Hi, we want to add a robot vacuum cleaner that also mops to our range. It's for flats with hard floors, a few short-pile rugs and long-haired pets, and for people who won't spend Saturday cutting hair out of a machine. A contract factory will build 100,000 a year. Their line people are quick but not specialists, so a plug in the wrong socket mustn't burn anything out. We're aiming for about €45 ex works. It doesn't have to map the home.

It must get under furniture with a 90 mm gap and be no more than 340 mm across, not counting anything soft that gives way. Dry weight is 2.6 kg at most. I want two hours on a charge, at least 0.25 m/s, and 1,200 Pa of sealed suction at the fan. It should hold a quarter litre of dirt and 200 ml of water, wipe a strip at least 150 mm wide, and leave no more than 35 mm of a room corner unswept, measured on the diagonal. It has to cross 5 mm rug edges, stay off the stairs, and notice furniture at a touch of 5 N or less.

It has to work with the dock we already sell. That gives 19 V at 0.6 A through two sprung contacts that press upward, 81 mm apart, 43 mm behind the robot's nose and 17 mm above the floor. It must pass EN 60335 for household appliances. Owners should be able to change the battery and the wearing parts with nothing more than a screwdriver.

## Design

I draw the robot lying on its lid. Heights run from the top of the lid toward the floor, which lies at 78 mm, and x points forward. Filled, it weighs about 2.33 + 0.24 = 2.57 kg, or 25 N. For driving I allow a quarter of that as drag from carpet and wet cloth, 6.3 N. The other hard cases are a stalled wheel, the 5 mm edge and a bump at full speed.

**Getting hair and dirt in without a spool**

A main roller is the usual pickup. One of 35 mm would lengthen the body by about 20 mm, which the 340 mm limit allows, but it winds up long hair and needs a geared motor of its own. I use a plain suction slot instead, 68 by 15 mm, with a side brush at each front corner. The brush shafts stand 88.5 mm off the centre line and the bristles reach 60.5 mm, so brushes and slot together cover 298 mm. With the nose and one side against the walls, about 30 mm of the corner's diagonal stays unswept. A soft scraper behind the slot has swept-forward wings that gather what the brushes throw. It ends 2.5 mm above the floor so that it passes over rugs, and some fine dust will slip under it.

The bin sits behind the slot, in the middle. Its front wall leans 20 degrees, so lowering it closes the duct's gasket face to face. The space ahead of the filter is about 57 x 125 x 48 mm, less the slant and the latch, or 0.31 l. The blower sits behind the bin. Its 48 mm impeller has a tip speed of 45 m/s at 18,000 rpm, which gives 0.6 x 1.2 x 45² = 1,460 Pa; the bought unit is rated at 1,400.

**Wheels under a 78 mm roof**

A laser turret would add some 20 mm and break the 90 mm limit, and it costs too much, so the robot wanders and turns away from what it meets. That leaves a low deck, and under it the wheel can be 65 mm. At ride height its top, with 3.8 mm for clearance and hood, comes 0.4 mm short of the deck.

A motor in line with the wheel needs 31 mm plus about 20 mm of reducer. In a body of this width, even with the wheels moved out to the side walls, that reaches the bin's well and leaves no width for a suspension arm. So the motor lies at the pivot of a swinging gear arm, ahead of the bin, and its sleeve is the arm's journal. The arm is 50.9 mm long and swings 32 degrees, which gives 27 mm of drop. The spring pushes the wheel down with about 5 N at ride height (0.29 N/mm x 28 mm x 29/51). The robot's weight overcomes that, so the arm rests on a beam in the hood and the ride height stays fixed.

Four spur stages give 63.2 to 1. At 5,400 rpm the wheel turns at 85 rpm, or 0.29 m/s. The motor's 2.5 mN m becomes about 0.11 N m after losses, which is 3.4 N at each tyre and 6.8 N for both, against the 6.3 N allowed for. Drag and losses are guesses, so a margin of 8% proves nothing yet. The current limit allows 0.4 N m. At that torque the last mesh carries 0.4 / 0.0112 = 36 N, and 4 mm of 0.8 mm module acetal sees about 37 MPa. The first stages' teeth, 2.4 mm wide and of 0.5 mm module, would see 100 MPa or more there and fail, so only the last stage is coarser. The third mesh governs: 0.4 / 2.55 / 0.00875 = 18 N on such teeth gives about 50 MPa. Acetal yields near 65, but the life under repeated stalls must be worked out, and the current limit lowered if it is short. The axle runs in two bronze bushes. With half the robot's weight on one wheel, the inner bush carries 12.6 x 25.9/16.1 = 20 N, or 1.7 MPa.

The brush drives use the same pinion and cluster gear, at 36.9 to 1, for about 150 rpm and 0.028 N m. That is 0.46 N at the bristle tips. One pinion mould and one cluster mould serve four drives, which helps the €45.

**Water, air and power in the space that is left**

The tank slides in at the rear and wraps round the blower. Its two lobes are about 59 x 43 mm inside and 48 mm deep, 0.24 l together. A pump would give a shut-off but adds a motor, a driver and a wet connector, so two felt wicks feed the cloth by gravity. Nothing stops the water when the robot parks, and the owner has to take the tank off after mopping and before cleaning carpet. Whoever forgets may find a puddle to slip on, so before release the tank's air hole must get a valve that closes by itself when the robot stops. Without air the flow soon ends, and no wet connector is needed, but the valve adds cost. What works it in the 4 mm between tank and deck has still to be worked out, and its tightness tested. The cloth widens behind the wheels and wipes about 175 mm.

The average draw I plan for is 18 W, two thirds of it the blower's; with every load at its running current it is 1.4 A, or 20 W. Four 18650 cells of 3.5 Ah hold 14.4 x 3.5 = 50.4 Wh. Cheaper cells of 2.6 Ah would last only 2.6 / 1.4 = 1.9 hours at that current, and three of 3.5 Ah no longer at the same 20 W, 10.8 x 3.5 / 20 = 1.9. Charging at 0.55 A takes at least 3.5 / 0.55 = 6.4 hours. The pack sits between slot and caster behind a two-screw door. It has its own protection and thermistor, the board has a 3 A fuse, and a rocker switch cuts the supply. The charging pads sit on the rising front of the underside, where the dock's contacts meet them.

Three infrared sensors look down at the front and sides. The bumper floats on two springs of 0.35 N/mm, preloaded by 3.2 mm, and trips a light barrier after 2 mm.

**Making and building it**

At 100,000 a year the housings are injection moulded: ABS for chassis and drives, PC-ABS for shell and lid, PC for bin and tank. Walls are mostly 1.5 to 3 mm with 0.6 degrees of draft. Another millimetre on belly and deck would cost at least 100 g, so 1.3 mm ribs do the stiffening. Gears and caster swivel are acetal, tyres and brush hubs TPE. Axles are cold headed, bushes sintered, charging pads stamped from brass, and seals mostly die cut from sheet. Motors, blower, battery, sensors, switches and plugs are bought.

Battery and main switch have 3 mm pitch plugs and the pulsed cliff sensors 1.25 mm ones. The other leads use 2 mm plugs, and the three-pin ones among them share one pin-out. Dock and brushes have the same two-pin plug, and only their short leads keep them apart.

The chassis takes caster, scraper, brush drives, hoods, wheel modules, sensors, blower and board, in that order. The shell then closes it with ten screws from below, and bumper, battery, tank and brushes follow. A wheel module comes out with three screws, and a loop in its lead lets it be unplugged. Brushes and caster pull off by hand.

**Against the brief**

- Height is met at 78 mm (90 at most) and width at about 301 mm (340). Dry mass is met at an estimated 2.33 kg (2.6).
- Speed is 0.29 m/s (0.25 asked) at rated torque, but isn't shown until the drag is measured. Suction is met at 1,400 Pa (1,200) by the blower's rating, dirt at 0.31 l (0.25), water at 0.24 l (0.2), wiping width at 175 mm (150) and the corner at 30 mm (35 at most).
- Two hours is met by calculation. At 18 W the pack lasts 50.4 / 18 = 2.8 hours, and with every load at its running current 3.5 / 1.4 = 2.5. The run is still to be tested.
- Stopping the water when the robot parks is missed. The model's tank lacks the valve on the air hole.
- The 5 mm edge is to be tested. The 25 mm caster roller needs a push of 1.3 times its own load to climb it, so that load and the tyres' grip must be worked out first.
- Stairs are to be tested. Going forward, the front sensor sees the edge 38 mm before the roller reaches it, about 0.13 s. Nothing looks backward, so the robot may only reverse over floor it has just crossed.
- Touch is met at 3.6 N (5 at most) straight ahead, by the spring rates; from the side, where friction adds to it, it is to be tested. At full speed the last 2 mm pass in 7 ms, so the rubber strip still takes a knock.
- The dock's positions are met: the pads lie 80.8 mm apart, 42.7 mm behind the nose and 16.6 mm above the floor. So is its supply, as charging takes 16.8 x 0.55 = 9.2 W of 11.4. EN 60335 and the safety of swapped plugs are to be tested, and the dock's lead must first get a plug of its own kind.
- Screwdriver service is met for battery, brushes, filter, cloth, scraper and wheel modules.
- Hair guards ring the brushes and wheels; whether they spare the owner the cutting is to be tested with long hair.
- The €45 is not costed; that takes a priced parts list and assembly times. Wicks, brushed motors, shared gears and the missing roller, pump and turret serve it; the dearer 3.5 Ah cells and the valve still to come count against it.

Two pieces are weak if abused. I estimate that the lid arms yield from about 24 N when the lid is forced past its stop, and the bumper's strip from about 11 N. The low deck and the slim rim keep them thin. Both stay open: they need more section, or the buyer's consent, which I have still to ask for, and both need testing.

design.py (build123d, millimetres) builds the pieces and their assembly, and ends with product, the parts list, where each made piece names the folder of its shop programs. Its other words: bodies: what moves as one, the first standing still; joins: how the copies of a body hold; joints: a tree, each at 0 in the pose drawn; stops: copies that meet at the end of a range; couples: gears, screws, belts and cables; followers: pushed along until they touch; springs: their two ends; cables: drawn only; order: each copy with the way it comes from, and how far; show: about six seconds of the product at work; limbs: a latch, tab or flap that bends as part of its piece; yearly: how many are made in a year; spec: the ratings, loads, sizes and flows of such a product; drives: what moves each axis. Part 1 of 4:

FILE: design.py
"""Robot vacuum cleaner with mop, lying on its lid: x forward, z from the lid to the underside, the left side at -y."""

import math
from contextlib import contextmanager
from functools import cache

from build123d import *


# Body
RADIUS, HEIGHT = 150, 78
RIM_Z, DECK_Z, SPLIT_Z, SEAM_Z, EDGE_Z, BELLY_Z = 4, 6, 24, 52.5, 57.8, 68
WALL, SHELL_T, THIN, RIB, PLAY, DRAFT = 2.5, 3, 2, 1.3, 0.3, 0.6
FLAT_R, LIP_R, DECK_R = 120, 144.6, 136
NOSE_R, LEDGE_R, LEDGE_Z, SHOULDER_Z = 143.5, 134, 54.5, 8
NOSE = [(-21, 170), (17, 100), (17, -100), (-21, -170), (200, -170), (200, 170)]
RAMP_X, RAMP_R, RAMP_SLOPE = -66, 157, 0.3
DISH = [(17, 55.5, 12), (30, 65.6, 8), (40, 71)]
DEEP_HOLES = [(-78, 114, 9), (-15, 138.5, 9), (3, 71, 8.5), (106, 60.5, 7.5), (-114, 43, 7.5)]
SPIGOTS, SPIGOT_L = [DEEP_HOLES[k] for k in (0, 1, 3)], 2  # tubes whose collars centre the shell
VENT_Y, VENT_PITCH, VENT_W, VENTS, VENT_R, VENT_X = 6.2, 4.8, 2.4, 7, 129, -112
PANEL_T = 3.2
RIBS = [  # from, to, and the height of the free edge
    ((-73, 113.5), (-39.5, 110), 48), ((-15, 122.5), (-15, 133.5), 48), ((-73.5, 116), (-20, 136.5), 53), ((-40, 66), (-40, 78), 48), ((-18, 66), (-18, 78), 48),
    ((-81, 45), (-56, 45), 48), ((-83, 47), (-83, 54), 48), ((50, 41.2), (50, 54), 44), ((80.5, 45), (102, 58.5), 53), ((73.5, 12), (84.5, 12), 44),
    ((-56, 45), (12, 45), 57.5), ((-56, 15), (5, 15), 57.5), ((-22, 0), (-22, 66), 58.5),
]
SWITCH_ANGLE, SWITCH_CUT, SWITCH_THROW, SWITCH_RECESS = 108, (13.7, 8.7), 20, 5.5
SMALL, LARGE = 2.2, 2.9  # tapping screws
PILOT = {SMALL: 1.7, LARGE: 2.3}
CLEAR = {SMALL: 2.5, LARGE: 3.3}
SINK_D, SINK_DEPTH = 4.8, 1.8
PIN_D, PIN_SEAT = 2, 1.97  # gear pins and their press seats
LEAD_IN, EAR_T, PEG_D = 0.4, 1.6, 1.8  # each sensor is screwed down by an ear and, but for the cliff sensors, clocked by a peg

# Suction slot, scraper and battery door
SLOT_X, SLOT_Y, DUCT_Z = (15, 30), 34, 36
SCRAPER_BEND, SCRAPER_TIP, SCRAPER_T, SCRAPER_Z, SCRAPER_FOOT = (14.7, 33), (31, 51), 1.5, 75.5, 2.6
HOLDER = [(2, -38.5, 2), (17, -54, 3), (28, -54), (30, -52), (13, -33.7), (13, 33.7), (30, 52), (28, 54), (17, 54, 3), (2, 38.5, 2)]
HOLDER_SCREWS = [(8, 0), (8, 29), (8, -29), (21.5, 49), (21.5, -49)]
DOOR_X, DOOR_Y, DOOR_SCREWS = (32, 77.5), 43.5, [(40, 36), (66.5, 36)]
BAY_X, BAY_Y, BAY_Z = (33.7, 72.7), (-40, 31.8), 26.8
PACK, ALCOVE_X, ALCOVE_Y, ALCOVE_Z, PACK_PLUG = (37, 70, 37), (44.5, 62), 40.5, 41, (52, 36.2)
TONGUE_X, TONGUE = (37, 62.5), (10, 2.5, 1.4)
CONTACT_AT, CONTACT, CONTACT_T, CONTACT_LEG, CONTACT_GRIP = (107.3, 40.4), (18, 16.5), 0.4, (5, 3.2), 2.4

# Caster
CASTER_X, CASTER_R, CASTER_Z, CASTER_TURN = 106, 23, 46, -11
TRAIL, ROLLER_R, ROLLER_HALF, ROLLER_GAP, ROLLER_NECK = 9, 12.5, 11, 1.1, 2.4
STEM_D, STEM_NECK, STEM_Z, STEM_HEAD_Z = 4, 3.3, 33.5, 53.4

# Wheel modules
PIVOT_X, PIVOT_Z, DROP, SWING = 36, 47.5, 30, 32
ARM_Y, ARM_R, PIVOT_R, ARM_WALL = 100.8, 14.5, 13.5, 1.7
ARM_FLOOR, ARM_SEAM, ARM_TOP, ARM_T = 1.5, 11.8, 14.9, 16.4
WHEEL_R, WHEEL_W, WHEEL_Y, TREAD, BLOCKS, RIM_R = 32.5, 18, 91, 2.3, 16, 26.8
FINE, COARSE = (0.5, 12, 35), (0.8, 11, 28)  # module, pinion and wheel teeth
SHIFT, BACKLASH, FACE, LEVEL = 0.3, 0.1, 2.4, 2.8
STEP, LAST_STEP = (m * (a + b) / 2 for m, a, b in (FINE, COARSE))
ARM_L = 3 * STEP + LAST_STEP
ARM_PINS = [(STEP * (k + 1), ARM_FLOOR + 0.5 + LEVEL * k) for k in range(3)]
PIN_Z, PIN_L = (0, 1, 3), 14
PIN_FLOAT = 0.15  # the last gear pin locates the cover; the other pins and the spring's peg have this room each way in slots
ARM_SCREWS = [(17.6, 11.6), (17.6, -11.6), (44, 13.8), (64.7, -5.5)]
MOTOR_D, MOTOR_L, MOTOR_HOLES, SLEEVE_D, SLEEVE_L = 24.4, 31, 17, 28.4, 28  # size 370 can motor
AXLE_D, AXLE_HEX, AXLE_Z, BUSH = 4, 5, (-12.3, -1.5, 9, 14.3, 17.3), (7, 3)
LUG_R, LUG_W, LUG_LEAN, HOOD_Z, ANCHOR_X, SPRING_Y, SPRING_Z = 30, 4, 15, 27, -4, 108.3, 18.5
JOURNALS = [((74.6, 77.6), SLEEVE_D), ((95.6, 98.6), SLEEVE_D + 1.7)]  # split bearings round the motor's sleeve
FRAME_X, FRAME_Y, FRAME_TAIL, FRAME_T = (19, 53.4), 119.8, (-9.5, 104.9), 1.8
FRAME_SCREWS, FRAME_EAR, WHEEL_PLUG = [(55.8, 80), (55.8, 106), (21.4, 68.6)], 3.2, (37, 82)
PLATE = [(18, 55.5, 7), (61, 55.5, 7), (61, 126.5), (50, 131.5), (50, 119), (39, 119), (39, 100), (28, 100), (28, 80), (18, 80)]
PLATE_SCREWS, PLATE_SINKS = [(24, 62.5), (57, 71), (55.5, 124.3)], (BELLY_Z - SINK_DEPTH, BELLY_Z - SINK_DEPTH, LEDGE_Z - SINK_DEPTH)
OPENING = [
    (-46, 80, 2), (18.4, 80), (18.4, 65.5), (27.5, 65.5), (27.5, 63), (47, 63), (47, 66.8), (51.3, 66.8), (51.3, 74), (59, 74), (59, 109.4), (54, 109.4),
    (54, 120.6, 2), (-30.7, 120.6, 3), (-30.7, 101.3, 2), (-46, 101.3, 3),
]
HOOD = [(-49.5, 79, 4), (54.4, 79, 1), (54.4, 121.2, 2.5), (-32, 121.2, 4), (-32, 102.3, 3), (-49.5, 102.3, 3)]
HOOD_SCREWS, HOOD_EAR = [(-37.1, 110), (6, 126.3), (-10, 73.9)], 3.2
RIM_LUGS, RIM_LUG = 6, (1.1, 4, 3.2)  # they lock the tyre: height, length, width

# Side brushes
BRUSH_AT, BRUSH_R, BRUSH_RISE, BRUSH_TURNS = (85, 88.5), 60.5, 20, {-1: -8, 1: -17}
HUB_R, HUB_Z, SLEEVE_R = 11.5, (56.2, 63.6), 28
SQUARE, JOURNAL_D, POST_D, CORE_R, CORE_Z, BARB, BARB_Z = 4, 8.2, 5.7, 9, (59.1, 60.4), 0.45, 49.6
DRIVE_TURN, DRIVE_L, DRIVE_Z, DRIVE_T, BRUSH_TEETH = 8, 27.2, 40, 10.6, 52
DRIVE_SCREWS = [(45, 0), (2, 20.6), (2, -20.6)]
DRIVE_LUGS, DRIVE_PIN_Z, DRIVE_PIN_L = [(12, 20.2), (12, -20.2)], (0.7, 1.3), 10
BRUSH_MOTOR_L = 18  # size 310 can motor

# Bumper
BUMPER_GAP, BUMPER_T, BUMPER_TRAVEL, STRIP_R, STRIP_Z = 6, 2.5, 4, 139, 56
STRIP_SCREW_R, STRIP_ANGLES = 146, (11.5, 51.5, 86.5)
HOOK_ANGLES, SKID_ANGLES, BUMPER_FLOAT, BUMPER_YAW = (16, 36), (55, 62), 3.3, 0.9  # the bumper floats sideways along the far hook
WINDOW_X, WINDOW_Z, WINDOW_T, BUFFER_Z = 14, (20, 37.5), 1.5, (41.5, 46)
CLIFF, CLIFF_Z, CLIFF_AT = (9, 28), 55.7, [(135, 0), (135.5, 78), (135.5, -78)]
CLIFF_SEAT_Z, CLIFF_EAR_Z, CLIFF_SCREW = SEAM_Z, 46, (0, -19.5)
HEAD, HEAD_Z, HEAD_AT, HEAD_SCREW, HEAD_PEG = (7, 18, 9), 33, [((133, 10.5), 12), ((65.7, 118.5), 61)], (-7, 0), (-7, -4.8)  # infrared heads
PUSH_Y, PUSH_Z, PUSH_X, FLAG_R, FLAG_ANGLE, FLAG_Z, FLAG = 30, 39.5, 126, 133, 21, 37.5, (13, 1.8)
INTERRUPTER, INTERRUPTER_Z, INTERRUPTER_SCREW, INTERRUPTER_PEG = (10, 6, 13), 44.5, (-5, 7), (-5, -7)  # its beam lies 2 behind the flag's edge

# Lid and front panel
LID_R, LID_X, LID_T, LID_EDGE, LID_OPEN, PANEL_X = 144, 66, 3, 3.7, 104, 70
HINGE_X, HINGE_Z, HINGE_Y, NECK_R, NECK_T, NECK_W = 77, 8, 100.7, 23, 7, 10.6
NIB_R, NIB_ARC, LEDGE_X = 28.8, 10, 49.9  # the lid's stop
PANEL_SCREWS, PANEL_BOSS_Z = [(88, 90), (122, 36)], 8
BUTTON_X, BUTTON_D, KEY_STEM, SPRUE_AT = 104, 16, 13.7, (69.5, 0)
MAGNET, MAGNET_R, MAGNET_ANGLE, MAGNET_SKIN = (5, 15, 2), 137.8, 158, 1.2  # two pairs hold the lid shut; the lid's lie flush in its border instead of under a skin
DECK_SEAM_R = 141

# Bin
BIN_X, BIN_Y, BIN_Z, BIN_R, BIN_T = (-54.5, 22), 64.5, (8, 57.5), 11.5, 1.8
SLANT_Z, SLANT = 29.5, 20
INLET_Y, INLET_Z, PORT_Z, PORT_D = 30, (37, 49), 37.5, 27
COVER_Z, COVER_HINGE, COVER_OPEN, CATCH_X, CATCH_BEND, BIN_LIFT = 4.8, (-69.5, 9), 271.5, (-29, -5), 5.5, 150
LATCH_Y, LATCH_X, LATCH_Z, LATCH_TRAVEL, LATCH_BOX = 12.4, 11.5, 24.8, 3, (7, 19)
RECESSES = [(20, 38, -13.5, 13.5, 15.5), (-69, -52, -17.5, 17.5, 16), (-34, -1, -75, -62, 19.5), (-32, -1, 62, 71.5, 21)]
FILTER_X, FILTER_Y, FILTER_Z, FILTER_SEAL = (-50.4, -36.4), 40, (11.6, 55.5), 2.8
MAGNET_AT, BIN_SENSOR_Y, BIN_SENSOR_Z = (-29, 51), -67.6, 55
BLOWER_X, BLOWER_L, BLOWER_NECK, BLOWER_EAR, BLOWER_EAR_Z, IMPELLER_R = -72, 24, 14.6, (-83, 45), 46, 24
NOZZLE_Y, NOZZLE_Z, BULKHEAD_X, FOAM_X = (19, 39), (41.5, 63), (-98.6, -97.2), (-107.5, -102.5)

# Tank and mop
TANK_X, TANK_Y, TANK_RAIL_Y, TANK_Z, TANK_SEAM, TANK_T = -62, 102.8, 104.5, 13, 50.7, 2.2
ISLAND = (-134.5, 56.5, 34)
GRIP_Y, GRIP_Z, KEY = 17, 31, (3, 16)
DETENT_X, DETENT_Z, DETENT_BEND = -67, 32, 5
FILLER_AT, WICK_AT, WICK_D, CARRIER_SCREWS = (-88, 80), (-78, 76), 6, [(-70, 66), (-86, 66)]
PAD = [(-20, 67, 9), (-39, 76, 12), (-49, 89, 12), (-85, 91, 4), (-114, 48, 90), (-128, 0, 70)]
PAD_Z, PAD_T, HEM, CARRIER_T, CARRIER_SEAT = 73.2, 5, 3.6, 1.8, 70  # the pile is flush with the unloaded tyres, whose give presses it on the floor
TAPE, TAPE_AT = (16, 30, 0.8), [(-35, 30), (-58, 66), (-99, 26)]  # hook and loop, sunk in the carrier

# Main board
BOARD_X, BOARD_Y, BOARD_Z, BOARD_T = (50, 120), 48, 19.3, 1.6
BOARD_SCREWS, BOARD_HOLE = [(64, 26), (106, 17)], 2.7
POWER = ("battery", "switch")  # these have Micro-Fit plugs of 3 mm pitch
CLIFFS, CLIFF_PITCH = ("front cliff", "left cliff", "right cliff"), 1.25  # these have PicoBlade plugs, which mate with no other socket; the rest are JST PH of 2 mm
SOCKETS = {  # side entry: pins, the middle of its mouth on the board's edge, the way it faces
    "battery": (3, BOARD_X[0], -31, 180),
    "bin": (3, BOARD_X[0], -42.5, 180),
    "switch": (2, BOARD_X[0], 29.5, 180),
    "blower": (4, BOARD_X[0], 40.5, 180),
    "dock": (2, BOARD_X[1], 0, 0),
    "front cliff": (3, BOARD_X[1], 24, 0),
    **{
        f"{name} {use}": (pins, x, side * y, side * way) for name, side in (("left", -1), ("right", 1))
        for use, pins, x, y, way in (("wheel", 6, 67, BOARD_Y, 90), ("brush", 2, 79, BOARD_Y, 90), ("cliff", 3, 88, BOARD_Y, 90), ("side", 5, 99.5, BOARD_Y, 90), ("bumper", 3, BOARD_X[1], 38, 0), ("nose", 5, BOARD_X[1], 11, 0))
    },
}


def sin(angle):
    return math.sin(math.radians(angle))


def cos(angle):
    return math.cos(math.radians(angle))


def tan(angle):
    return math.tan(math.radians(angle))


def polar(radius, angle):
    return radius * cos(angle), radius * sin(angle)


def rect(x0, x1, y0, y1, r=0):
    return [(x0, y0, r), (x1, y0, r), (x1, y1, r), (x0, y1, r)]


def oblong(x, width, room):
    """A slot along x, in which a round of its width has room to move each way."""
    return rect(x - width / 2 - room, x + width / 2 + room, -width / 2, width / 2, width / 2 - 0.05)


def strip(a, b, width):
    u, v = polar(width / 2, math.degrees(math.atan2(b[1] - a[1], b[0] - a[0])) + 90)
    return [(a[0] + u, a[1] + v), (a[0] - u, a[1] - v), (b[0] - u, b[1] - v), (b[0] + u, b[1] + v)]


def both(places):
    """Each place, and its mirror image on the left side."""
    return [(p[0], side * p[1], *p[2:]) for p in places for side in (1, -1)]


def whole(half):
    """A symmetric outline from its right half."""
    return half + [(p[0], -p[1], *p[2:]) for p in reversed(half) if p[1]]


def outline(corners, inset=0.0, taper=0.0):
    """A face through corners (x, y) or (x, y, radius), moved inward by inset. A radius that a further taper would use up stays sharp."""
    points = [Vector(c[0], c[1]) for c in corners]
    hand = math.copysign(1, sum(a.cross(b).Z for a, b in zip(points, points[1:] + points[:1])))
    runs = []
    for k, point in enumerate(points):
        u, v = (point - points[k - 1]).normalized(), (points[(k + 1) % len(points)] - point).normalized()
        normals = [Vector(-w.Y, w.X) * hand for w in (u, v)]
        point += (normals[0] + normals[1]) * (inset / (1 + u.dot(v)))
        bend, convex, r = u.get_angle(v), math.copysign(1, u.cross(v).Z * hand), (*corners[k], 0)[2]
        if not r or min(r - inset * convex, r - (inset + taper) * convex) < 0.05:
            runs.append([point])
            continue
        r -= inset * convex
        runs.append([point - u * r * tan(bend / 2), point + (v - u).normalized() * r * (1 / cos(bend / 2) - 1), point + v * r * tan(bend / 2)])
    edges = []
    for run, following in zip(runs, runs[1:] + runs[:1]):
        edges += [Edge.make_three_point_arc(*run)] if len(run) == 3 else []
        edges.append(Edge.make_line(run[-1], following[0]))
    return Face(Wire(edges))


# Drafted features. Each has its size at z0 and narrows toward z1; twin repeats it on the left side.
GROUPS = []


def feature(solids, mode, twin):
    solids = [*solids, *(s.mirror(Plane.XZ) for s in solids if twin)]
    if GROUPS:
        GROUPS[-1].setdefault(mode, []).extend(solids)
    else:
        add(solids, mode=mode)


@contextmanager
def together():
    """A group of features: all that add are made in one operation, and all that cut in one."""
    GROUPS.append({})
    yield
    for mode, solids in GROUPS.pop().items():
        add(solids, mode=mode)


def pad(corners, z0, z1, inset=0.0, draft=DRAFT, on=Plane.XY, twin=False, mode=Mode.ADD):
    way = math.copysign(1, z1 - z0)
    solid = extrude(Plane.XY.offset(z0) * outline(corners, inset, tan(draft) * abs(z1 - z0)), abs(z1 - z0), (0, 0, way), mode=Mode.PRIVATE).solid()
    if draft:
        solid = solid.draft([f for f in solid.faces() if abs(f.normal_at().Z) < 0.5], Plane((0, 0, z0), z_dir=(0, 0, way)), draft)
    feature([on * solid], mode, twin)


def pocket(corners, z0, z1, inset=0.0, **more):
    pad(corners, z0, z1, inset, mode=Mode.SUBTRACT, **more)


def boss(places, d, z0, z1, draft=DRAFT, on=Plane.XY, twin=False, mode=Mode.ADD):
    length, way = abs(z1 - z0), on.z_dir * math.copysign(1, z1 - z0)
    planes = [Plane(on.from_local_coords((x, y, z0)), x_dir=on.x_dir, z_dir=way) for x, y, *_ in places]
    feature([Solid.make_cone(d / 2, d / 2 - tan(draft) * length, length, p) if draft else Solid.make_cylinder(d / 2, length, p) for p in planes], mode, twin)


def bore(places, d, z0, z1, **more):
    boss(places, d, z0, z1, mode=Mode.SUBTRACT, **more)


def pilot(places, screw, z0, z1, **more):
    bore(places, PILOT[screw], z0, z1, draft=DRAFT * (abs(z1 - z0) > 8), **more)


def lead_in(places, d, z, way, size=LEAD_IN, **more):
    """A countersink at the mouth of a bore that runs from z toward way."""
    bore(places, d + 2 * size, z, z + way * (size + 0.1), draft=45, **more)


def facing(place, angle):
    """A level plane at a place, with x toward angle."""
    return Plane((*place, 0), x_dir=(*polar(1, angle), 0), z_dir=(0, 0, 1))


def turn(profile, at=(0, 0), arc=(0, 360), twin=False, mode=Mode.ADD):
    """Revolves a profile (r, z) about an upright axis."""
    section = Pos(*at) * Rot(0, 0, arc[0]) * (Plane.XZ * outline(profile))
    feature(revolve(section, Axis((*at, 0), (0, 0, 1)), arc[1] - arc[0], mode=Mode.PRIVATE).solids(), mode, twin)


def mirrored(right):
    with BuildPart() as left:
        add(right)
        mirror(about=Plane.XZ, mode=Mode.REPLACE)
    return left.part


ORIGIN = [(0, 0)]
SIDE = Plane.XZ  # sketches (x, z), extruded toward -y
FRONT = Plane.YZ  # sketches (y, z), extruded toward +x


def tank_plan(side, key=False):
    """The tank from above: two lobes and a bridge round the blower's island."""
    x, y, r = ISLAND
    half = [(x, KEY[1]), (x, y, r), (TANK_X, y, 1), (TANK_X, side, 1), (15 - side, side, 2), (-108.5, 123.5), (-165, 123.5)]
    return whole([(x - KEY[0], KEY[1] - 1), *half] if key else half[1:])


def skin_z(x, y):
    """Height of the underside over (x, y)."""
    r, dish = math.hypot(x, y), math.dist((x, abs(y)), BRUSH_AT)
    rear = BELLY_Z - (r - FLAT_R) * (BELLY_Z - EDGE_Z) / (RADIUS - FLAT_R)
    front = max(LEDGE_Z, LEDGE_Z + (LEDGE_R - r) * (BELLY_Z - LEDGE_Z) / (LEDGE_R - FLAT_R + 0.5))
    ramp = BELLY_Z - RAMP_SLOPE * (math.hypot(x - RAMP_X, y) - RAMP_R)
    bowl = max(DISH[0][1], min(a[1] + (dish - a[0]) * (b[1] - a[1]) / (b[0] - a[0]) for a, b in zip(DISH, DISH[1:])))
    return min(BELLY_Z, front if x > 5 else rear, max(ramp, LEDGE_Z), bowl)


def dome(inset, low):
    """Profile of the rear underside: flat middle, broad cone, round edge."""
    return [(0, low), (RADIUS - inset + (SEAM_Z - low) * tan(DRAFT), low), (RADIUS - inset - 0.06, EDGE_Z - 0.7 * inset, 2.6 - inset * 0.4), (FLAT_R - 0.2 * inset, BELLY_Z - inset), (0, BELLY_Z - inset)]


@cache
def belly(inset=0.0):
    """The chassis as one solid, or what lies inset below its skin."""
    low, steep = 10 if inset else SEAM_Z, (LEDGE_R - FLAT_R + 0.5) / (BELLY_Z - LEDGE_Z)
    with BuildPart() as body:
        turn(dome(inset, low), arc=(180, 540))
        with BuildPart(mode=Mode.SUBTRACT):
            ledge = LEDGE_R - 0.42 * inset, LEDGE_Z - inset
            turn([(ledge[0] - 20 * steep, ledge[1] + 20), (170, ledge[1] + 20), (170, 5), (NOSE_R + 0.5, 5), (NOSE_R, ledge[1]), ledge], arc=(-110, 110))
            pad(NOSE, 80, 0, -inset - 0.3, mode=Mode.INTERSECT)
        start, end = RAMP_R - 0.15 * inset, RAMP_R + (BELLY_Z - LEDGE_Z - 0.3) / RAMP_SLOPE
        turn([(start - 10, BELLY_Z - inset + 10 * RAMP_SLOPE), (end, LEDGE_Z + 0.3 - inset), (end + 20, LEDGE_Z + 0.3 - inset), (end + 20, 80), (start - 10, 80)], (RAMP_X, 0), (-55, 55), mode=Mode.SUBTRACT)
        bowl = [(r + 0.3 * inset, z - inset, *rest) for r, z, *rest in DISH]
        turn([(0, bowl[0][1]), *bowl, (bowl[-1][0], 80), (0, 80)], BRUSH_AT, (46, 406), twin=True, mode=Mode.SUBTRACT)
        pocket(tank_plan(TANK_Y, key=True), 80, 0, -0.7 - inset)
    return body.part


def slant(offset):
    """Profile of all that lies behind and below the bin's slanted front wall, moved out by offset."""
    x = BIN_X[1] + offset / cos(SLANT)
    return [(x + SLANT_Z * tan(SLANT), 0), (x - (80 - SLANT_Z) * tan(SLANT), 80), (-80, 80), (-80, 0)]


BIN = rect(*BIN_X, -BIN_Y, BIN_Y, BIN_R)
DUCT = rect(*SLOT_X, -SLOT_Y, SLOT_Y, 2)
BAY = rect(*BAY_X, *BAY_Y, 2)
ALCOVE = rect(*ALCOVE_X, BAY_Y[1] - 3, ALCOVE_Y, 1)
TONGUE_SLOTS = [rect(x - PLAY, x + TONGUE[0] + PLAY, -DOOR_Y - TONGUE[1] - 0.6, 1 - DOOR_Y) for x in TONGUE_X]
DOOR = rect(*DOOR_X, -DOOR_Y, DOOR_Y, 2)
HOLDER_SEAT = [*HOLDER[:3], (31.2, -51), (15.3, -33.6), (15.3, 33.6), (31.2, 51), *HOLDER[-3:]]
PLATE_SEAT = [*PLATE[:5], (23, 119), (23, 82), (18, 82)]
SEAT_Z, SINK_Z = BELLY_Z - PANEL_T, BELLY_Z - SINK_DEPTH
CASTER = [(CASTER_X, 0)]
CASTER_SOCKET = [(STEM_NECK / 2 + 0.05, STEM_Z + 0.45), (STEM_NECK / 2 + 0.05, STEM_Z + 0.9), (STEM_D / 2 + 0.02, STEM_Z + 1.5), (STEM_D / 2 + 0.13, CASTER_Z - LEAD_IN), (STEM_D / 2 + 0.13 + LEAD_IN, CASTER_Z), (0, CASTER_Z)]
TONGUE_Z = SEAT_Z + TONGUE[2] + 0.15
SWITCH_AXES = facing(polar(RADIUS - SWITCH_RECESS, SWITCH_ANGLE), SWITCH_ANGLE)
SWITCH_WALL = rect(-2.4, 0, -11.5, 11.5)
CONTACT_SEAT = Plane((*CONTACT_AT, skin_z(*CONTACT_AT) - 0.7), x_dir=(1, 0, -0.29), z_dir=(0.29, 0.07, 1))
STRIP_SCREWS = [polar(STRIP_SCREW_R, a) for a in STRIP_ANGLES]
CLIFF_PLANES = [facing(polar(r, a), a + 180 * (a < 0)) for r, a in CLIFF_AT]
CLIFF_CAP = rect(-CLIFF[0] / 2, CLIFF[0] / 2, -CLIFF[1] / 2, CLIFF[1] / 2, 2)
HEAD_PLANES = [facing((x, s * y), s * a) for s in (-1, 1) for (x, y), a in HEAD_AT]
FLAG_PLANES = [facing(polar(FLAG_R, s * FLAG_ANGLE), s * FLAG_ANGLE) for s in (-1, 1)]
BIN_SENSOR_PLANE, BIN_SENSOR_SCREW, BIN_SENSOR_PEG = facing((MAGNET_AT[0], BIN_SENSOR_Y), 90), (-5.6, 0), (-5.6, -4.8)
SENSOR_POSTS = [  # plane, screw, peg, height of the seat
    *[(plane, HEAD_SCREW, (HEAD_PEG[0], math.copysign(1, plane.origin.Y) * HEAD_PEG[1]), HEAD_Z) for plane in HEAD_PLANES],
    *[(plane, *((x, s * y) for x, y in (INTERRUPTER_SCREW, INTERRUPTER_PEG)), INTERRUPTER_Z) for plane, s in zip(FLAG_PLANES, (-1, 1))],
    *[(plane, CLIFF_SCREW, None, CLIFF_EAR_Z) for plane in CLIFF_PLANES],
    (BIN_SENSOR_PLANE, BIN_SENSOR_SCREW, BIN_SENSOR_PEG, BIN_SENSOR_Z),
]
BULKHEAD, NOZZLE_WAY = rect(*BULKHEAD_X, -55.3, 55.3), rect(BULKHEAD_X[0] - 1, BULKHEAD_X[1] + 1, NOZZLE_Y[0] - PLAY, NOZZLE_Y[1] + PLAY)
PACK_HOLE = rect(PACK_PLUG[0] - 5.7, PACK_PLUG[0] + 5.7, PACK_PLUG[1] - 2.45, PACK_PLUG[1] + 2.45)


def drive_plane(side):
    """A brush gearbox: the brush at its origin, x toward its motor, z = 0 on the motor's face."""
    return Plane((BRUSH_AT[0], side * BRUSH_AT[1], DRIVE_Z), x_dir=(-sin(DRIVE_TURN), -side * cos(DRIVE_TURN), 0), z_dir=(0, 0, 1))


DRIVE_POSTS = [tuple(drive_plane(1).from_local_coords(p))[:2] for p in DRIVE_SCREWS]


def vents():
    ys = [side * (VENT_Y + k * VENT_PITCH) for side in (1, -1) for k in range(VENTS)]
    return [rect(-math.sqrt(VENT_R**2 - y**2), VENT_X, y - VENT_W / 2, y + VENT_W / 2, VENT_W / 2 - 0.05) for y in ys]


def chassis_fittings():
    """What stands inside the chassis."""
    with BuildPart() as fittings:
        with together():  # bin well, with the notch for the blower's seal
            pad(BIN, SPLIT_Z, BELLY_Z, -2.5, draft=-DRAFT)
            pocket(BIN, SPLIT_Z, BELLY_Z, -0.8)
            pocket(rect(-18, 18, 0, PORT_Z + 18, 17.5), -50, -60, draft=0, on=FRONT)
        with BuildPart():  # suction duct
            pad(rect(SLOT_X[0] - 5, BAY_X[0], -SLOT_Y - 3, SLOT_Y + 3, 1), DUCT_Z - 3, BELLY_Z, draft=-DRAFT)
            pocket(slant(1.4), -50, 50, draft=0, on=SIDE)
        with BuildPart(), together():  # coamings that carry the wheel hoods
            pad(HOOD, PIVOT_Z, BELLY_Z, -THIN, draft=-DRAFT, twin=True)
            boss(HOOD_SCREWS, 6.8, PIVOT_Z, BELLY_Z, draft=-DRAFT, twin=True)
            pad(rect(-0.8, 6.8, 74, 78), PIVOT_Z, BELLY_Z, draft=-DRAFT, twin=True)
            pocket(HOOD, PIVOT_Z, BELLY_Z, twin=True)
            pocket(OPENING[1:12], PIVOT_Z, BELLY_Z, -0.3, twin=True)
        with BuildPart():  # seats of the wheel plates
            pad(PLATE_SEAT, 40, BELLY_Z, -THIN, draft=-DRAFT, twin=True)
            add(belly(PANEL_T + THIN), mode=Mode.SUBTRACT)
        with together():
            for a, b, z in RIBS:
                pad(strip(a, b, RIB), z, BELLY_Z, draft=-DRAFT, twin=True)
            pad(BAY, BAY_Z - THIN, BELLY_Z, -1.7, draft=-DRAFT)
            pad(ALCOVE, ALCOVE_Z - THIN, BELLY_Z, -1.7, draft=-DRAFT)
            pad(BULKHEAD, SEAM_Z, BELLY_Z, draft=-DRAFT)
            pad(SWITCH_WALL, SEAM_Z, BELLY_Z, 0.15, draft=-DRAFT, on=SWITCH_AXES)
            for seat in (DOOR, HOLDER_SEAT):
                pad(seat, SEAT_Z - THIN, BELLY_Z + 1, -THIN)
            boss(HOLDER_SCREWS + DOOR_SCREWS, 4.8, 58, BELLY_Z, draft=-DRAFT)
            for place in PLATE_SCREWS:
                boss([place], 4.8, skin_z(*place) - 13, BELLY_Z, draft=-DRAFT, twin=True)
            # caster housing and board posts
            boss(CASTER, 2 * CASTER_R + 3.6, CASTER_Z - WALL, BELLY_Z, draft=-DRAFT)
            boss(CASTER, 7.4, STEM_Z, CASTER_Z, draft=-DRAFT)
            boss(BOARD_SCREWS[:1], 4.8, BOARD_Z, BAY_Z, draft=-DRAFT, twin=True)
            boss(BOARD_SCREWS[1:], 4.8, BOARD_Z, CASTER_Z, draft=-DRAFT, twin=True)
            # posts of the brush gearboxes and the blower, tubes of the deep screws
            boss(DRIVE_POSTS, 5.8, DRIVE_Z + THIN, BELLY_Z, draft=-DRAFT, twin=True)
            boss([BLOWER_EAR], 5.8, BLOWER_EAR_Z, BELLY_Z, draft=-DRAFT, twin=True)
            for x, y, d in DEEP_HOLES:
                boss([(x, y)], d + 3, BELLY_Z, SPLIT_Z - SPIGOT_L * ((x, y, d) in SPIGOTS), twin=True)
            # seats of the bumper's springs, of the charging pads and of the sensors
            pad(rect(PUSH_X - THIN, PUSH_X + 3.5, PUSH_Y - 5.2, PUSH_Y + 5.2, 0.5), PUSH_Z - 4, BELLY_Z, draft=-DRAFT, twin=True)
            for plane, screw, peg, z in SENSOR_POSTS:
                boss([screw], 4.8, z, BELLY_Z, draft=-DRAFT, on=plane)
                if peg:
                    pad(strip(screw, peg, RIB), z, BELLY_Z, draft=-DRAFT, on=plane)
                    boss([peg], 2.6, z, BELLY_Z, draft=-DRAFT, on=plane)
                    boss([peg], PEG_D, z, z - EAR_T, draft=5, on=plane)
            pad(rect(-9, 9, -9.5, 9.5, 1), -CONTACT_GRIP, 0, draft=-25, on=CONTACT_SEAT, twin=True)
            for plane in CLIFF_PLANES:
                pad(CLIFF_CAP, CLIFF_SEAT_Z, BELLY_Z, -2.2, draft=-DRAFT, on=plane)
            pocket(rect(PUSH_X, PUSH_X + 5, PUSH_Y - 3.7, PUSH_Y + 3.7), PUSH_Z - 4, PUSH_Z + 3.1, twin=True)
            pocket(rect(PUSH_X + 1, PUSH_X + 5, PUSH_Y - 2, PUSH_Y + 2), PUSH_Z, SEAM_Z, twin=True)
            pocket(NOZZLE_WAY, SEAM_Z, NOZZLE_Z[1] + PLAY)
        add(belly(1.2), mode=Mode.INTERSECT)
    return fittings.part


def plate_recess(depth, margin):
    """Room for both wheel plates, down to depth under the skin."""
    with BuildPart() as recess:
        pad(PLATE_SEAT, BELLY_Z + 1, 45, -margin, twin=True)
        add(belly(depth), mode=Mode.SUBTRACT)
        bore(PLATE_SCREWS[1:2], 4.6, 60, SEAT_Z, twin=True)  # a flat seat stays on the slope
    return recess.part


def tank_ramps():
    """Lead-ins for the tank's flange, at the mouth of its bay and at the key."""
    with BuildPart() as ramps:
        for x, y in ((15 - TANK_RAIL_Y, (TANK_Y - 1, TANK_RAIL_Y + 0.7)), (ISLAND[0] - KEY[0] + 0.7, (-KEY[1] - 1, KEY[1] + 1))):
            pad([(x - 1, SEAM_Z - 0.5), (x - 1, SEAM_Z + 2), (x + 2.8, SEAM_Z - 0.5)], -y[0], -y[1], draft=0, on=SIDE, twin=y[0] > 0)
    return ramps.part


def make_chassis():
    fittings, recess, ramps = chassis_fittings(), plate_recess(PANEL_T, 0.4), tank_ramps()
    with BuildPart() as chassis:
        add(belly())
        add(belly(WALL), mode=Mode.SUBTRACT)
        with together():
            feature(fittings.solids(), Mode.ADD, False)
            # lips that the bumper's strip hooks behind, and the hair guards round the brushes
            turn([(141, LEDGE_Z - 1), (NOSE_R - 0.3, LEDGE_Z - 1), (NOSE_R - 0.35, STRIP_Z - PLAY), (141.05, STRIP_Z - PLAY)], arc=HOOK_ANGLES, twin=True)
            turn([(HUB_R + 0.6, LEDGE_Z - 0.5), (HUB_R + 2, LEDGE_Z - 0.5), (HUB_R + 1.8, HUB_Z[0] + 0.8), (HUB_R + 0.8, HUB_Z[0] + 0.8)], BRUSH_AT, twin=True)
        with together():  # recesses and openings of the underside
            feature([*recess.solids(), *ramps.solids()], Mode.SUBTRACT, False)
            for x, y in STRIP_SCREWS:
                pocket(rect(x - 3.7 - BUMPER_TRAVEL, x + (3.7 if y > 140 else 12), y - 3.7 - BUMPER_FLOAT, y + 12 * (y > 100) + 3.7 + BUMPER_FLOAT, 5), BELLY_Z, 50, -0.2, twin=True)
            pocket(DUCT, BELLY_Z + 1, DUCT_Z)
            pocket(BAY, SEAT_Z + 1, BAY_Z)
            pocket(ALCOVE, SEAT_Z + 1, ALCOVE_Z)
            pocket(DOOR, BELLY_Z + 1, SEAT_Z, -PLAY)
            pocket(HOLDER_SEAT, BELLY_Z + 1, SEAT_Z, -PLAY)
            bore(CASTER, 2 * CASTER_R, BELLY_Z, CASTER_Z)
            pocket(rect(-11, 11, -12.5, 12.5, 2), 3, 0, -1.2, draft=25, on=CONTACT_SEAT, twin=True)
            pocket(rect(-20, -2, -32, 32, 2), BELLY_Z + 1, BELLY_Z - PLAY)
            r, z = -ISLAND[0] - 0.7, skin_z(ISLAND[0] + 0.7, 0)
            turn([(r - 0.3, z + 0.5), (r + 0.3, z + 0.5), (r + 0.2, z - 0.4), (r - 0.2, z - 0.3)], arc=(173, 187), mode=Mode.SUBTRACT)  # seam across the tank's key
            for vent in vents():
                pocket(vent, BELLY_Z + 1, 60, draft=0)
            for plane in CLIFF_PLANES:
                pocket(CLIFF_CAP, BELLY_Z, LEDGE_Z - 0.1, -0.8, on=plane)
            for x, y, d in DEEP_HOLES:
                bore([(x, y)], d, BELLY_Z + 1, SPLIT_Z + THIN, twin=True)
        with together():  # holes
            pocket(OPENING, BELLY_Z + 1, PIVOT_Z - 0.5, twin=True)
            for plane in CLIFF_PLANES:
                pocket(CLIFF_CAP, LEDGE_Z, CLIFF_SEAT_Z, -0.15, on=plane)
            pocket(CLIFF_CAP, CASTER_Z - WALL - 1, CLIFF_SEAT_Z, -0.35, on=CLIFF_PLANES[0])
            bore(both(DEEP_HOLES), CLEAR[LARGE], SPLIT_Z + THIN, SPLIT_Z, draft=0)
            bore(SPIGOTS, 7, SPLIT_Z - SPIGOT_L, SPLIT_Z, draft=10, twin=True)
            # the caster's socket: four fingers with a lip
            turn([(0, STEM_Z), (STEM_D / 2 + 0.05, STEM_Z), *CASTER_SOCKET], CASTER[0], mode=Mode.SUBTRACT)
            for angle in (45, 135):
                pocket(rect(-5, 5, -0.6, 0.6), STEM_Z, CASTER_Z - 4, on=facing(CASTER[0], angle))
            bore([BRUSH_AT], JOURNAL_D + 3.2, 57, 50, twin=True)
            pocket(PACK_HOLE, ALCOVE_Z, ALCOVE_Z - THIN - 1)
            for slot in TONGUE_SLOTS:
                pocket(slot, SEAT_Z - THIN - 0.5, TONGUE_Z)
            for side in (1, -1):
                y = CONTACT_AT[1] + side * (CONTACT[1] - CONTACT_T) / 2
                pocket(rect(CONTACT_AT[0] - 3.6, CONTACT_AT[0] + 2.8, y - 0.85 + 0.1 * side, y + 0.75 + 0.1 * side), BELLY_Z, 54, twin=True)
            pilot(HOLDER_SCREWS + DOOR_SCREWS, SMALL, SEAT_Z, 59.1)
            for place in PLATE_SCREWS:
                pilot([place], SMALL, skin_z(*place), skin_z(*place) - 11.9, twin=True)
            for place in HOOD_SCREWS:
                pilot([place], LARGE, PIVOT_Z, skin_z(*place) - 3, twin=True)
            for place, z in [*((p, DRIVE_Z + THIN) for p in DRIVE_POSTS), (BLOWER_EAR, BLOWER_EAR_Z)]:
                pilot([place], LARGE, z, skin_z(*place) - 4, twin=True)
            pilot(BOARD_SCREWS, SMALL, BOARD_Z, BAY_Z - 1.4, twin=True)
            for plane, screw, _, z in SENSOR_POSTS:
                x, y, _ = plane.from_local_coords(screw)
                floor = CASTER_Z if math.dist((x, y), CASTER[0]) < CASTER_R + 2 else skin_z(x, y) - PANEL_T * (z == HEAD_Z)
                pilot([(x, y)], SMALL, z, min(floor - 1.6, z + 19))
    return chassis.part


@cache
def crown(inset=0.0):
    """The upper shell as one solid, or what lies inset below its skin."""
    end, deck, side = 60 if inset else SEAM_Z, DECK_Z + inset, min(inset, 0.8 * inset)
    top = RADIUS - side - (SEAM_Z - RIM_Z) * tan(DRAFT)
    rim = [(top, deck, 1)] if inset else [(LIP_R - 0.3, deck), (LIP_R, RIM_Z), (top, RIM_Z, 4.5)]
    with BuildPart() as body:
        turn([(0, deck), *rim, (RADIUS - side + (end - SEAM_Z) * tan(DRAFT), end), (0, end)], arc=(180, 540))
        with BuildPart(mode=Mode.SUBTRACT):
            nose = NOSE_R - side
            turn([(DECK_R - inset - 0.6, 0), (170, 0), (170, 70), (nose + 17.5 * tan(DRAFT), 70), (nose - 44.5 * tan(DRAFT), SHOULDER_Z + side, 1), (DECK_R - inset, SHOULDER_Z + side)], arc=(-110, 110))
            pad(NOSE, 0, 70, -0.55 - side, mode=Mode.INTERSECT)
    return body.part


NECK_SLOT, NECK_WAY = (rect(x, HINGE_X + 4.5, HINGE_Y - NECK_W / 2 - PLAY, HINGE_Y + NECK_W / 2 + PLAY) for x in (47.5, LEDGE_X))
HINGE_SEAT, HINGE_HALF = rect(HINGE_X - 2.15, HINGE_X + 2.15, 0, HINGE_Z + 2.15, 2.1), 9.3
TANK_BAY = tank_plan(TANK_RAIL_Y + 0.7)
SWITCH_PLANE = Plane((*polar(RADIUS - SWITCH_RECESS, SWITCH_ANGLE), SEAM_Z - SWITCH_CUT[1] / 2), x_dir=(*polar(1, SWITCH_ANGLE + 90), 0), z_dir=(*polar(1, SWITCH_ANGLE), 0))
MAGNET_PLANES = [facing(polar(MAGNET_R, s * MAGNET_ANGLE), s * MAGNET_ANGLE) for s in (-1, 1)]
MAGNET_SEAT = rect(-MAGNET[0] / 2, MAGNET[0] / 2, -MAGNET[1] / 2, MAGNET[1] / 2, 0.5)
TANK_MOUTH = whole([(-141, 30), (-125, 68), (-96, 111), (-109, 124), (-165, 124)])

def make_upper_shell():
    deck = DECK_Z + SHELL_T
    with BuildPart() as fittings:
        with together():  # walls of the tank's bay, each side with a spring finger that holds the tank
            pad(TANK_BAY, SEAM_Z, DECK_Z, -2, draft=-DRAFT)
            pocket(TANK_BAY, SEAM_Z, DECK_Z, -0.45)
            for x in (DETENT_X - 5, DETENT_X + 3):
                pocket(rect(x, x + 2, 103, 110), SEAM_Z, DETENT_Z, -0.1, twin=True)
        with BuildPart(), together():  # collar of the bin well
            pad(BIN, SPLIT_Z, DECK_Z, -2.6, draft=-DRAFT)
            pocket(rect(15, 30, -15.3, 15.3), SPLIT_Z, DECK_Z)
            pocket(rect(-60, -50, -13, 13), SPLIT_Z, PORT_Z - 18)
        with BuildPart():  # box in which the main switch lies sunk
            pad(rect(-2.4, SWITCH_RECESS, -11.5, 11.5), SEAM_Z, DECK_Z, 0.15, draft=-DRAFT, on=SWITCH_AXES)
            pocket(rect(0, SWITCH_RECESS + 5, -10, 10), SEAM_Z, DECK_Z, -0.1, on=SWITCH_AXES)
        with BuildPart():  # bulkhead that shuts the exhaust chamber off
            pad(BULKHEAD, SEAM_Z, DECK_Z, draft=-DRAFT)
            pocket(NOZZLE_WAY, SEAM_Z, NOZZLE_Z[0] - PLAY)
        with together():
            pad([(DETENT_X - 2.7, 106), (DETENT_X, 104.4, 0.6), (DETENT_X + 1.8, 106)], SEAM_Z - 1, DECK_Z, draft=-0.1, twin=True)
            pad(rect(-128, TANK_X + 1, 65, 66.4), TANK_Z - 0.4, DECK_Z, draft=-DRAFT, twin=True)
            for x in (FOAM_X[0] - 1.4, FOAM_X[1]):
                pad(rect(x, x + 1.4, 50, 55), 50, DECK_Z, draft=-DRAFT, twin=True)
            for *sides, z in RECESSES:
                pad(rect(*sides, 1), z + THIN, DECK_Z, -1.8, draft=-DRAFT)
            boss(DEEP_HOLES, 6, SPLIT_Z, DECK_Z, draft=-DRAFT, twin=True)
            boss(PANEL_SCREWS, 8.5, PANEL_BOSS_Z + THIN, DECK_Z, draft=-DRAFT, twin=True)
            pad(rect(HINGE_X - 4, HINGE_X + 4, HINGE_Y - 11, HINGE_Y + 11, 1), HINGE_Z + 4, DECK_Z, draft=-DRAFT, twin=True)
        add(crown(1.2), mode=Mode.INTERSECT)
    with BuildPart() as shell:
        add(crown())
        add(crown(SHELL_T), mode=Mode.SUBTRACT)
        add(fittings.part)
        with together():
            pad(rect(LID_X, LID_X + 3, -117, 117), DECK_Z + 1, RIM_Z, draft=3)
            boss([SPRUE_AT], 6, DECK_Z + 1, RIM_Z, draft=3)
            pocket(TANK_MOUTH, SEAM_Z, TANK_Z - 0.4, -0.3)
            pocket(BIN, DECK_Z, SPLIT_Z, -1)
            for *sides, z in RECESSES:
                pocket(rect(*sides, 1), DECK_Z, z)
            pocket(NECK_SLOT, RIM_Z, DECK_Z + 1, twin=True)
            pocket(NECK_WAY, RIM_Z, HINGE_Z + 4, twin=True)
            pocket(rect(1, SWITCH_RECESS + 5, -9.5, 9.5), SEAM_Z, SEAM_Z - 12, on=SWITCH_AXES)
            pocket(HINGE_SEAT, -HINGE_Y + HINGE_HALF, -HINGE_Y - HINGE_HALF, draft=0, on=SIDE, twin=True)
            pocket(rect(-SWITCH_CUT[0] / 2, SWITCH_CUT[0] / 2, -SWITCH_CUT[1] / 2, 10), 5, -8, -0.05, draft=0, on=SWITCH_PLANE)
            # notches in the wall behind the bumper
            pocket(rect(115, 150, -62, 62), SEAM_Z, 22)
            pocket(rect(0, 15, -22, 13), SEAM_Z, 22, on=HEAD_PLANES[-1], twin=True)
            pocket(rect(42, 70, 120, 140), SEAM_Z, 48.5, twin=True)
            for x, y in STRIP_SCREWS[1:]:
                pocket(rect(x - 3.5 - BUMPER_TRAVEL, x + 7, y - 4 - BUMPER_FLOAT, y + 9), SEAM_Z, 42, twin=True)
            pilot(both(DEEP_HOLES), LARGE, SPLIT_Z, deck)
            bore(PANEL_SCREWS, 5.2, DECK_Z, PANEL_BOSS_Z, twin=True)
            bore(PANEL_SCREWS, CLEAR[SMALL], PANEL_BOSS_Z, PANEL_BOSS_Z + THIN, draft=0, twin=True)
            bore([(BUTTON_X, 0)], 10, DECK_Z, deck, draft=0)
            pocket(MAGNET_SEAT, deck + 0.5, DECK_Z + MAGNET_SKIN, -0.1, on=MAGNET_PLANES[1], twin=True)
            turn([(DECK_SEAM_R - 0.4, DECK_Z - 0.1), (DECK_SEAM_R + 0.4, DECK_Z - 0.1), (DECK_SEAM_R + 0.2, DECK_Z + 0.3), (DECK_SEAM_R - 0.2, DECK_Z + 0.3)], arc=(95, 265), mode=Mode.SUBTRACT)  # seam of the deck
    return shell.part


FRAME_ROOTS = [*((FRAME_X[1] - FRAME_T / 2, y) for _, y in FRAME_SCREWS[:2]), (FRAME_X[0] + 1.3, JOURNALS[0][0][0] + 1)]


def make_right_wheel_plate():
    """Carries the whole wheel module, which comes out with its three screws."""
    wall = FRAME_X[1] - FRAME_T
    with BuildPart() as carrier:  # lower halves of the arm's bearings, and the posts of the pivot frame
        with together():
            for (y, d), x in zip(JOURNALS, (FRAME_X[0], PLATE[6][0] + 0.5)):
                pad(rect(x, wall + 1, *y), PIVOT_Z, BELLY_Z, 0.2, draft=-DRAFT)
            pad(rect(wall, FRAME_X[1], JOURNALS[0][0][0], 118), PIVOT_Z, BELLY_Z, 0.15, draft=-DRAFT)
            boss(FRAME_SCREWS, 4.6, PIVOT_Z, BELLY_Z, draft=-DRAFT)
            boss(FRAME_SCREWS, 3.6, PIVOT_Z, PIVOT_Z - 1, draft=8)
            for place, root in zip(FRAME_SCREWS, FRAME_ROOTS):
                pad(strip(place, root, 1.6), PIVOT_Z, BELLY_Z, draft=-DRAFT)
        with together():
            for y, d in JOURNALS:
                bore([(PIVOT_X, PIVOT_Z)], d, 1 - y[0], -1 - y[1], draft=0, on=SIDE)
            pocket(rect(PLATE[6][0], PLATE[6][0] + 2, 90, 100), PIVOT_Z, 59.5, draft=0)
        add(belly(1.6), mode=Mode.INTERSECT)
    with BuildPart() as plate:
        pad(PLATE, 45, BELLY_Z + 1, -0.1)
        with BuildPart(mode=Mode.INTERSECT):
            add(belly())
            boss(ORIGIN, 2 * NOSE_R, SEAM_Z, 45)
        add(belly(PANEL_T), mode=Mode.SUBTRACT)
        add(carrier.part)
        pilot(FRAME_SCREWS, SMALL, PIVOT_Z - 1, PIVOT_Z + 12)
        bore([(PIVOT_X, PIVOT_Z)], 2 * PIVOT_R + 2.4, -99, -121, draft=0, on=SIDE)
        for place, z in zip(PLATE_SCREWS, PLATE_SINKS):
            bore([place], SINK_D, BELLY_Z + 1, z)
        bore(PLATE_SCREWS[1:2], 5, 60, SEAT_Z)
        bore(PLATE_SCREWS, CLEAR[SMALL], BELLY_Z, 45, draft=0)
    return plate.part


def make_left_wheel_plate():
    return mirrored(make_right_wheel_plate())


def band(x, z, r0, r1, inset=0.0):
    """A round-ended strip of the bumper's wall, from x forward and between two heights."""
    with BuildPart() as wall:
        turn([(r0, z[0] - 5), (r1, z[0] - 5), (r1, z[1] + 5), (r0, z[1] + 5)], arc=(-90, 90))
        lean = (RADIUS + 5 - x) * tan(DRAFT)
        end = (z[1] - z[0]) / 2 - lean / 2 - 0.1
        pad([(x, z[0] + lean / 2, end), (RADIUS + 5, z[0] - lean / 2), (RADIUS + 5, z[1] + lean / 2), (x, z[1] - lean / 2, end)], -160, 160, inset, draft=0, on=SIDE, mode=Mode.INTERSECT)
    return wall.part


BUMPER_R = RADIUS - BUMPER_T
BUMPER_BOSS_Z, SIGHT_Z = 44, (23.5, 33.5)  # the wall is open behind the window where the infrared heads look out
SIDE_SIGHT = rect(58, 88, *SIGHT_Z, 3)


def make_bumper():
    with BuildPart() as bumper:
        turn([(RADIUS, RIM_Z, 4.5), (RADIUS, SEAM_Z), (BUMPER_R, SEAM_Z), (BUMPER_R, SHOULDER_Z - 0.3, 2), (LIP_R + 0.2, 5.6), (LIP_R + 0.2, RIM_Z + 0.1)], arc=(-100, 100))
        with BuildPart():  # lip on the shell's shoulder, which tapers toward its ends
            turn([(148, SHOULDER_Z - 0.05), (141, SHOULDER_Z - 0.55), (141, 5.5), (148, 5)], arc=(-95, 95))
            pad([(-15, 5.85), (160, 4), (160, 8.95), (-15, 7.1)], -160, 160, draft=0, on=SIDE, mode=Mode.INTERSECT)
        with together():  # screw bosses and spring pegs
            for x, y in STRIP_SCREWS:
                boss([(x, y)], 5, SEAM_Z - 0.1, BUMPER_BOSS_Z, draft=0, twin=True)
            wall = math.sqrt(BUMPER_R**2 - (PUSH_Y + 3.5) ** 2)
            boss([(PUSH_Y, PUSH_Z)], 7, wall + 2, wall - 0.8, on=FRONT, twin=True)
            boss([(PUSH_Y, PUSH_Z)], 4, wall, wall - 5, draft=3, on=FRONT, twin=True)
        with BuildPart():  # a flag's edge is an arc, so that only a push toward the middle trips its sensor
            y = FLAG_R * sin(FLAG_ANGLE)
            pad(rect(y - FLAG[0] / 2, y + FLAG[0] / 2, FLAG_Z - FLAG[1] / 2, FLAG_Z + FLAG[1] / 2), 144, 115, on=FRONT, twin=True)
            turn([(FLAG_R, 30), (BUMPER_R + 0.5, 30), (BUMPER_R + 0.5, 45), (FLAG_R, 45)], arc=(-45, 45), mode=Mode.INTERSECT)
        pad(NOSE, 0, 60, BUMPER_GAP - 0.5, draft=0, mode=Mode.INTERSECT)
        add(band(WINDOW_X, WINDOW_Z, RADIUS - WINDOW_T, RADIUS + 2), mode=Mode.SUBTRACT)
        add(band(100, SIGHT_Z, BUMPER_R - 1, RADIUS + 2), mode=Mode.SUBTRACT)
        pocket(SIDE_SIGHT, -115, -145, draft=0, on=SIDE, twin=True)
        pilot(both(STRIP_SCREWS), SMALL, SEAM_Z, BUMPER_BOSS_Z + 1.5)
    return bumper.part


def make_bumper_window():
    return band(WINDOW_X, WINDOW_Z, RADIUS - WINDOW_T, RADIUS, 0.1)


def make_bumper_buffer():
    return band(WINDOW_X, BUFFER_Z, RADIUS, RADIUS + 0.8)


def make_bumper_strip():
    with BuildPart() as retainer:
        turn([(RADIUS, SEAM_Z), (RADIUS - 0.06, EDGE_Z, 1.5), (STRIP_R + 0.05, EDGE_Z), (STRIP_R, STRIP_Z), (BUMPER_R + 0.4, STRIP_Z), (BUMPER_R + 0.45, SEAM_Z)], arc=(-100, 100))
        with together():
            boss(STRIP_SCREWS, 6.6, SEAM_Z, STRIP_Z + 1, draft=-DRAFT, twin=True)
            for arc in (HOOK_ANGLES, SKID_ANGLES):  # ribs behind the chassis' lips, and skids
                turn([(STRIP_R + 0.3, STRIP_Z + 1), (STRIP_R + 0.35, LEDGE_Z + 0.25), (140.98, LEDGE_Z + 0.25), (141.03, STRIP_Z + 1)], arc=(arc[0] + 1, arc[1] - 1), twin=True)
        pad(NOSE, 50, 60, BUMPER_GAP - 0.5, draft=0, mode=Mode.INTERSECT)
        with together():
            pocket(rect(120, 144.2, -17, 17, 1), STRIP_Z - 1, 60, draft=-DRAFT)
            pocket([(13, 120), (12.5, 142.7, 3), (35, 139.5, 60), (57, 131.5, 1), (52, 118)], STRIP_Z - 1, 60, draft=-DRAFT, twin=True)
            bore([(BRUSH_AT[0] + 2, BRUSH_AT[1])], 39, STRIP_Z - 1, 60, draft=-DRAFT, twin=True)
            bore(STRIP_SCREWS, 4.6, EDGE_Z, SEAM_Z + 1.8, twin=True)
            bore(STRIP_SCREWS, CLEAR[SMALL], EDGE_Z, SEAM_Z, draft=0, twin=True)
    return retainer.part


def cap(skin, border):
    """Lid and front panel are cut from one disc: a skin with a thicker border and a round edge."""
    turn([(0, 0), (LID_R - 0.05, 0, 2.5), (LID_R, LID_EDGE), (LID_R - border, LID_EDGE), (LID_R - border - 0.5, skin), (0, skin)], arc=(90, 450))


NECK_FOOT = rect(48, HINGE_X - NECK_R + NECK_T / 2 + 0.9, HINGE_Y - NECK_W / 2, HINGE_Y + NECK_W / 2)
NECK_SIDES = rect(-40, 20, -NECK_W / 2, NECK_W / 2)
NECK_WEB_R, NECK_TOE = NECK_R - NECK_T / 2 + 2.8, 2.7
NIB_TOUCH = 180 - LID_OPEN - math.degrees(math.asin((DECK_Z + SHELL_T - HINGE_Z) / NIB_R))
NIB_END = NIB_TOUCH - NIB_ARC


def make_lid():
    with BuildPart() as lid:
        cap(LID_T, 10)
        pad([(48, -127), (LID_X + 1, -118), (LID_X + 1, 118), (48, 127)], LID_T - 0.5, LID_EDGE, draft=15)
        with together():
            pocket(rect(LID_X, 160, -160, 160), LID_EDGE + 1, -1, draft=-DRAFT)
            pocket(NECK_FOOT, LID_EDGE + 0.5, LID_T, -0.1, twin=True)
            pocket(MAGNET_SEAT, LID_EDGE + 0.5, LID_EDGE - MAGNET[2], -0.1, on=MAGNET_PLANES[1], twin=True)
            pocket(rect(-160, -118, -13.5, 13.5, 13), LID_EDGE + 0.5, 1.6, -2, draft=45)
        turn([(LID_R - 2.4, LID_T), (LID_R - 0.3, LID_T), (LID_R - 0.4, DECK_Z), (LID_R - 2.2, DECK_Z)], arc=(112, 170), twin=True)  # rim that rests on the deck
    return lid.part


def make_lid_arm():
    """A ribbed gooseneck about the hinge's axis, which is y. The nib on its tail stops under the deck."""
    foot, half, inner, outer = LID_T - HINGE_Z, NECK_W / 2, NECK_R - NECK_T / 2, NECK_R + NECK_T / 2
    with BuildPart() as arm:
        with BuildSketch(SIDE):
            Circle(outer)
            Circle(inner, mode=Mode.SUBTRACT)
            Polygon((-40, 0), (0, 0), polar(45, NIB_END), (-40, 40), align=None, mode=Mode.INTERSECT)
            Polygon(polar(NECK_R, NIB_END), polar(NIB_R, NIB_END), polar(NIB_R, NIB_TOUCH), polar(NECK_R, NIB_TOUCH), align=None)
            Polygon((-outer, 0), (-outer - 0.1, foot), (-inner - 0.1, foot), (-inner, 0), align=None)
            Polygon((-1.7, -0.8), (1.7, -0.8), (2.1, NECK_R), (-2.1, NECK_R), align=None)
            with Locations((NECK_FOOT[0][0] - HINGE_X, foot)):
                Rectangle(5, NECK_TOE, align=Align.MIN)
        extrude(amount=half, both=True)
        pad(NECK_SIDES, foot, 30, mode=Mode.INTERSECT)
        with BuildPart(mode=Mode.SUBTRACT):  # two grooves leave three ribs
            pad(rect(-35, 20, 1, 2.7), 30, foot + NECK_TOE, draft=0.5, twin=True)
            bore(ORIGIN, 2 * NECK_WEB_R, -half, half, draft=0, on=SIDE)
            pocket(rect(-NECK_WEB_R, 25, -half, half), 0, foot, draft=-DRAFT)
        Cylinder(2, NECK_W + 7, rotation=(90, 0, 0))
    return arm.part


def make_front_panel():
    with BuildPart() as panel:
        cap(2.2, 2)
        with together():
            pad(rect(PANEL_X - 1, PANEL_X + 1.6, -124, 124), 2, LID_EDGE)
            boss(PANEL_SCREWS, 4.9, 2, PANEL_BOSS_Z, twin=True)
            for side in (1, -1):  # caps of the hinge's seats
                y = HINGE_Y + side * 7.5
                pad(rect(HINGE_X - 4, HINGE_X + 4, y - 0.8, y + 0.8), 2, DECK_Z - 0.1, twin=True)
        with together():
            pocket(rect(-160, PANEL_X, -160, 160), LID_EDGE + 1, -1, draft=-DRAFT)
            pilot(both(PANEL_SCREWS), SMALL, PANEL_BOSS_Z, 2.2)
            bore([(BUTTON_X, 0)], BUTTON_D + 0.4, 2.2, 0)
            for row in range(5):  # diamond pattern
                for k in range(-16, 17 - row % 2):
                    x, y = PANEL_X + 4 + 3 * row, 6 * k + 3 * (row % 2)
                    pocket([(x - 2, y), (x, y - 2), (x + 2, y), (x, y + 2)], 0, 0.3, draft=0)
    return panel.part


def make_start_key():
    """Silicone key whose skirt is squeezed between panel and deck."""
    r = BUTTON_D / 2
    with BuildPart() as key:
        turn([(0, 0.2), (r, 0.2, 0.6), (r, 3), (r + 1.5, 3), (r + 1.5, 2.1), (r + 3.5, 2.1), (r + 3.5, DECK_Z + 0.1), (r + 1.5, DECK_Z + 0.1), (r + 1.5, 3.7), (r - 1.5, 3.7), (r - 1.5, 2), (2.2, 2), (2, KEY_STEM), (0, KEY_STEM)])
    return key.part


def make_battery_door():
    with BuildPart() as door:
        pad(DOOR, SEAT_Z, BELLY_Z)
        for x in TONGUE_X:  # tongues that hook under the chassis
            pad(rect(x, x + TONGUE[0], -DOOR_Y - TONGUE[1], 1 - DOOR_Y), SEAT_Z, SEAT_Z + TONGUE[2])
        bore(DOOR_SCREWS, SINK_D, BELLY_Z, SINK_Z)
        bore(DOOR_SCREWS, CLEAR[SMALL], SINK_Z, SEAT_Z, draft=0)
    return door.part


def scraper_line(front, back, longer=0):
    """A strip along the scraper, from front to back behind its leading face."""
    (x0, y0), (x1, y1) = SCRAPER_BEND, SCRAPER_TIP
    wing = math.degrees(math.atan2(x1 - x0, y1 - y0))
    bend = lambda t: (x0 - t, y0 + t * tan(wing / 2))
    tip = lambda t: (x1 - t * cos(wing) + longer * sin(wing), y1 + t * sin(wing) + longer * cos(wing))
    return whole([bend(front), tip(front), tip(back), bend(back)])


def make_scraper():
    with BuildPart() as scraper:
        pad(scraper_line(0, SCRAPER_T), SEAT_Z + 0.5, SCRAPER_Z, draft=1.5)
        pad(scraper_line(0, SCRAPER_FOOT), SEAT_Z, SEAT_Z + 1.3, draft=0)  # foot
    return scraper.part


def make_scraper_holder():
    with BuildPart() as holder:
        pad(HOLDER_SEAT, SEAT_Z, BELLY_Z)
        with together():
            pocket(scraper_line(-4, SCRAPER_T + 0.05, 2), SEAT_Z, BELLY_Z + 1, -0.05, draft=0)
            pocket(scraper_line(0, SCRAPER_FOOT + 0.2, 2), SEAT_Z, SEAT_Z + 1.15, -0.1, draft=0)
            bore(HOLDER_SCREWS, SINK_D - 0.3, BELLY_Z, SINK_Z)
            bore(HOLDER_SCREWS, CLEAR[SMALL], SINK_Z, SEAT_Z, draft=0)
    return holder.part


CLIFF_FLANGE_Z, CLIFF_ROOM = CLIFF_SEAT_Z - 1.2, rect(-3.3, 3.3, -12.8, 12.8, 0.8)
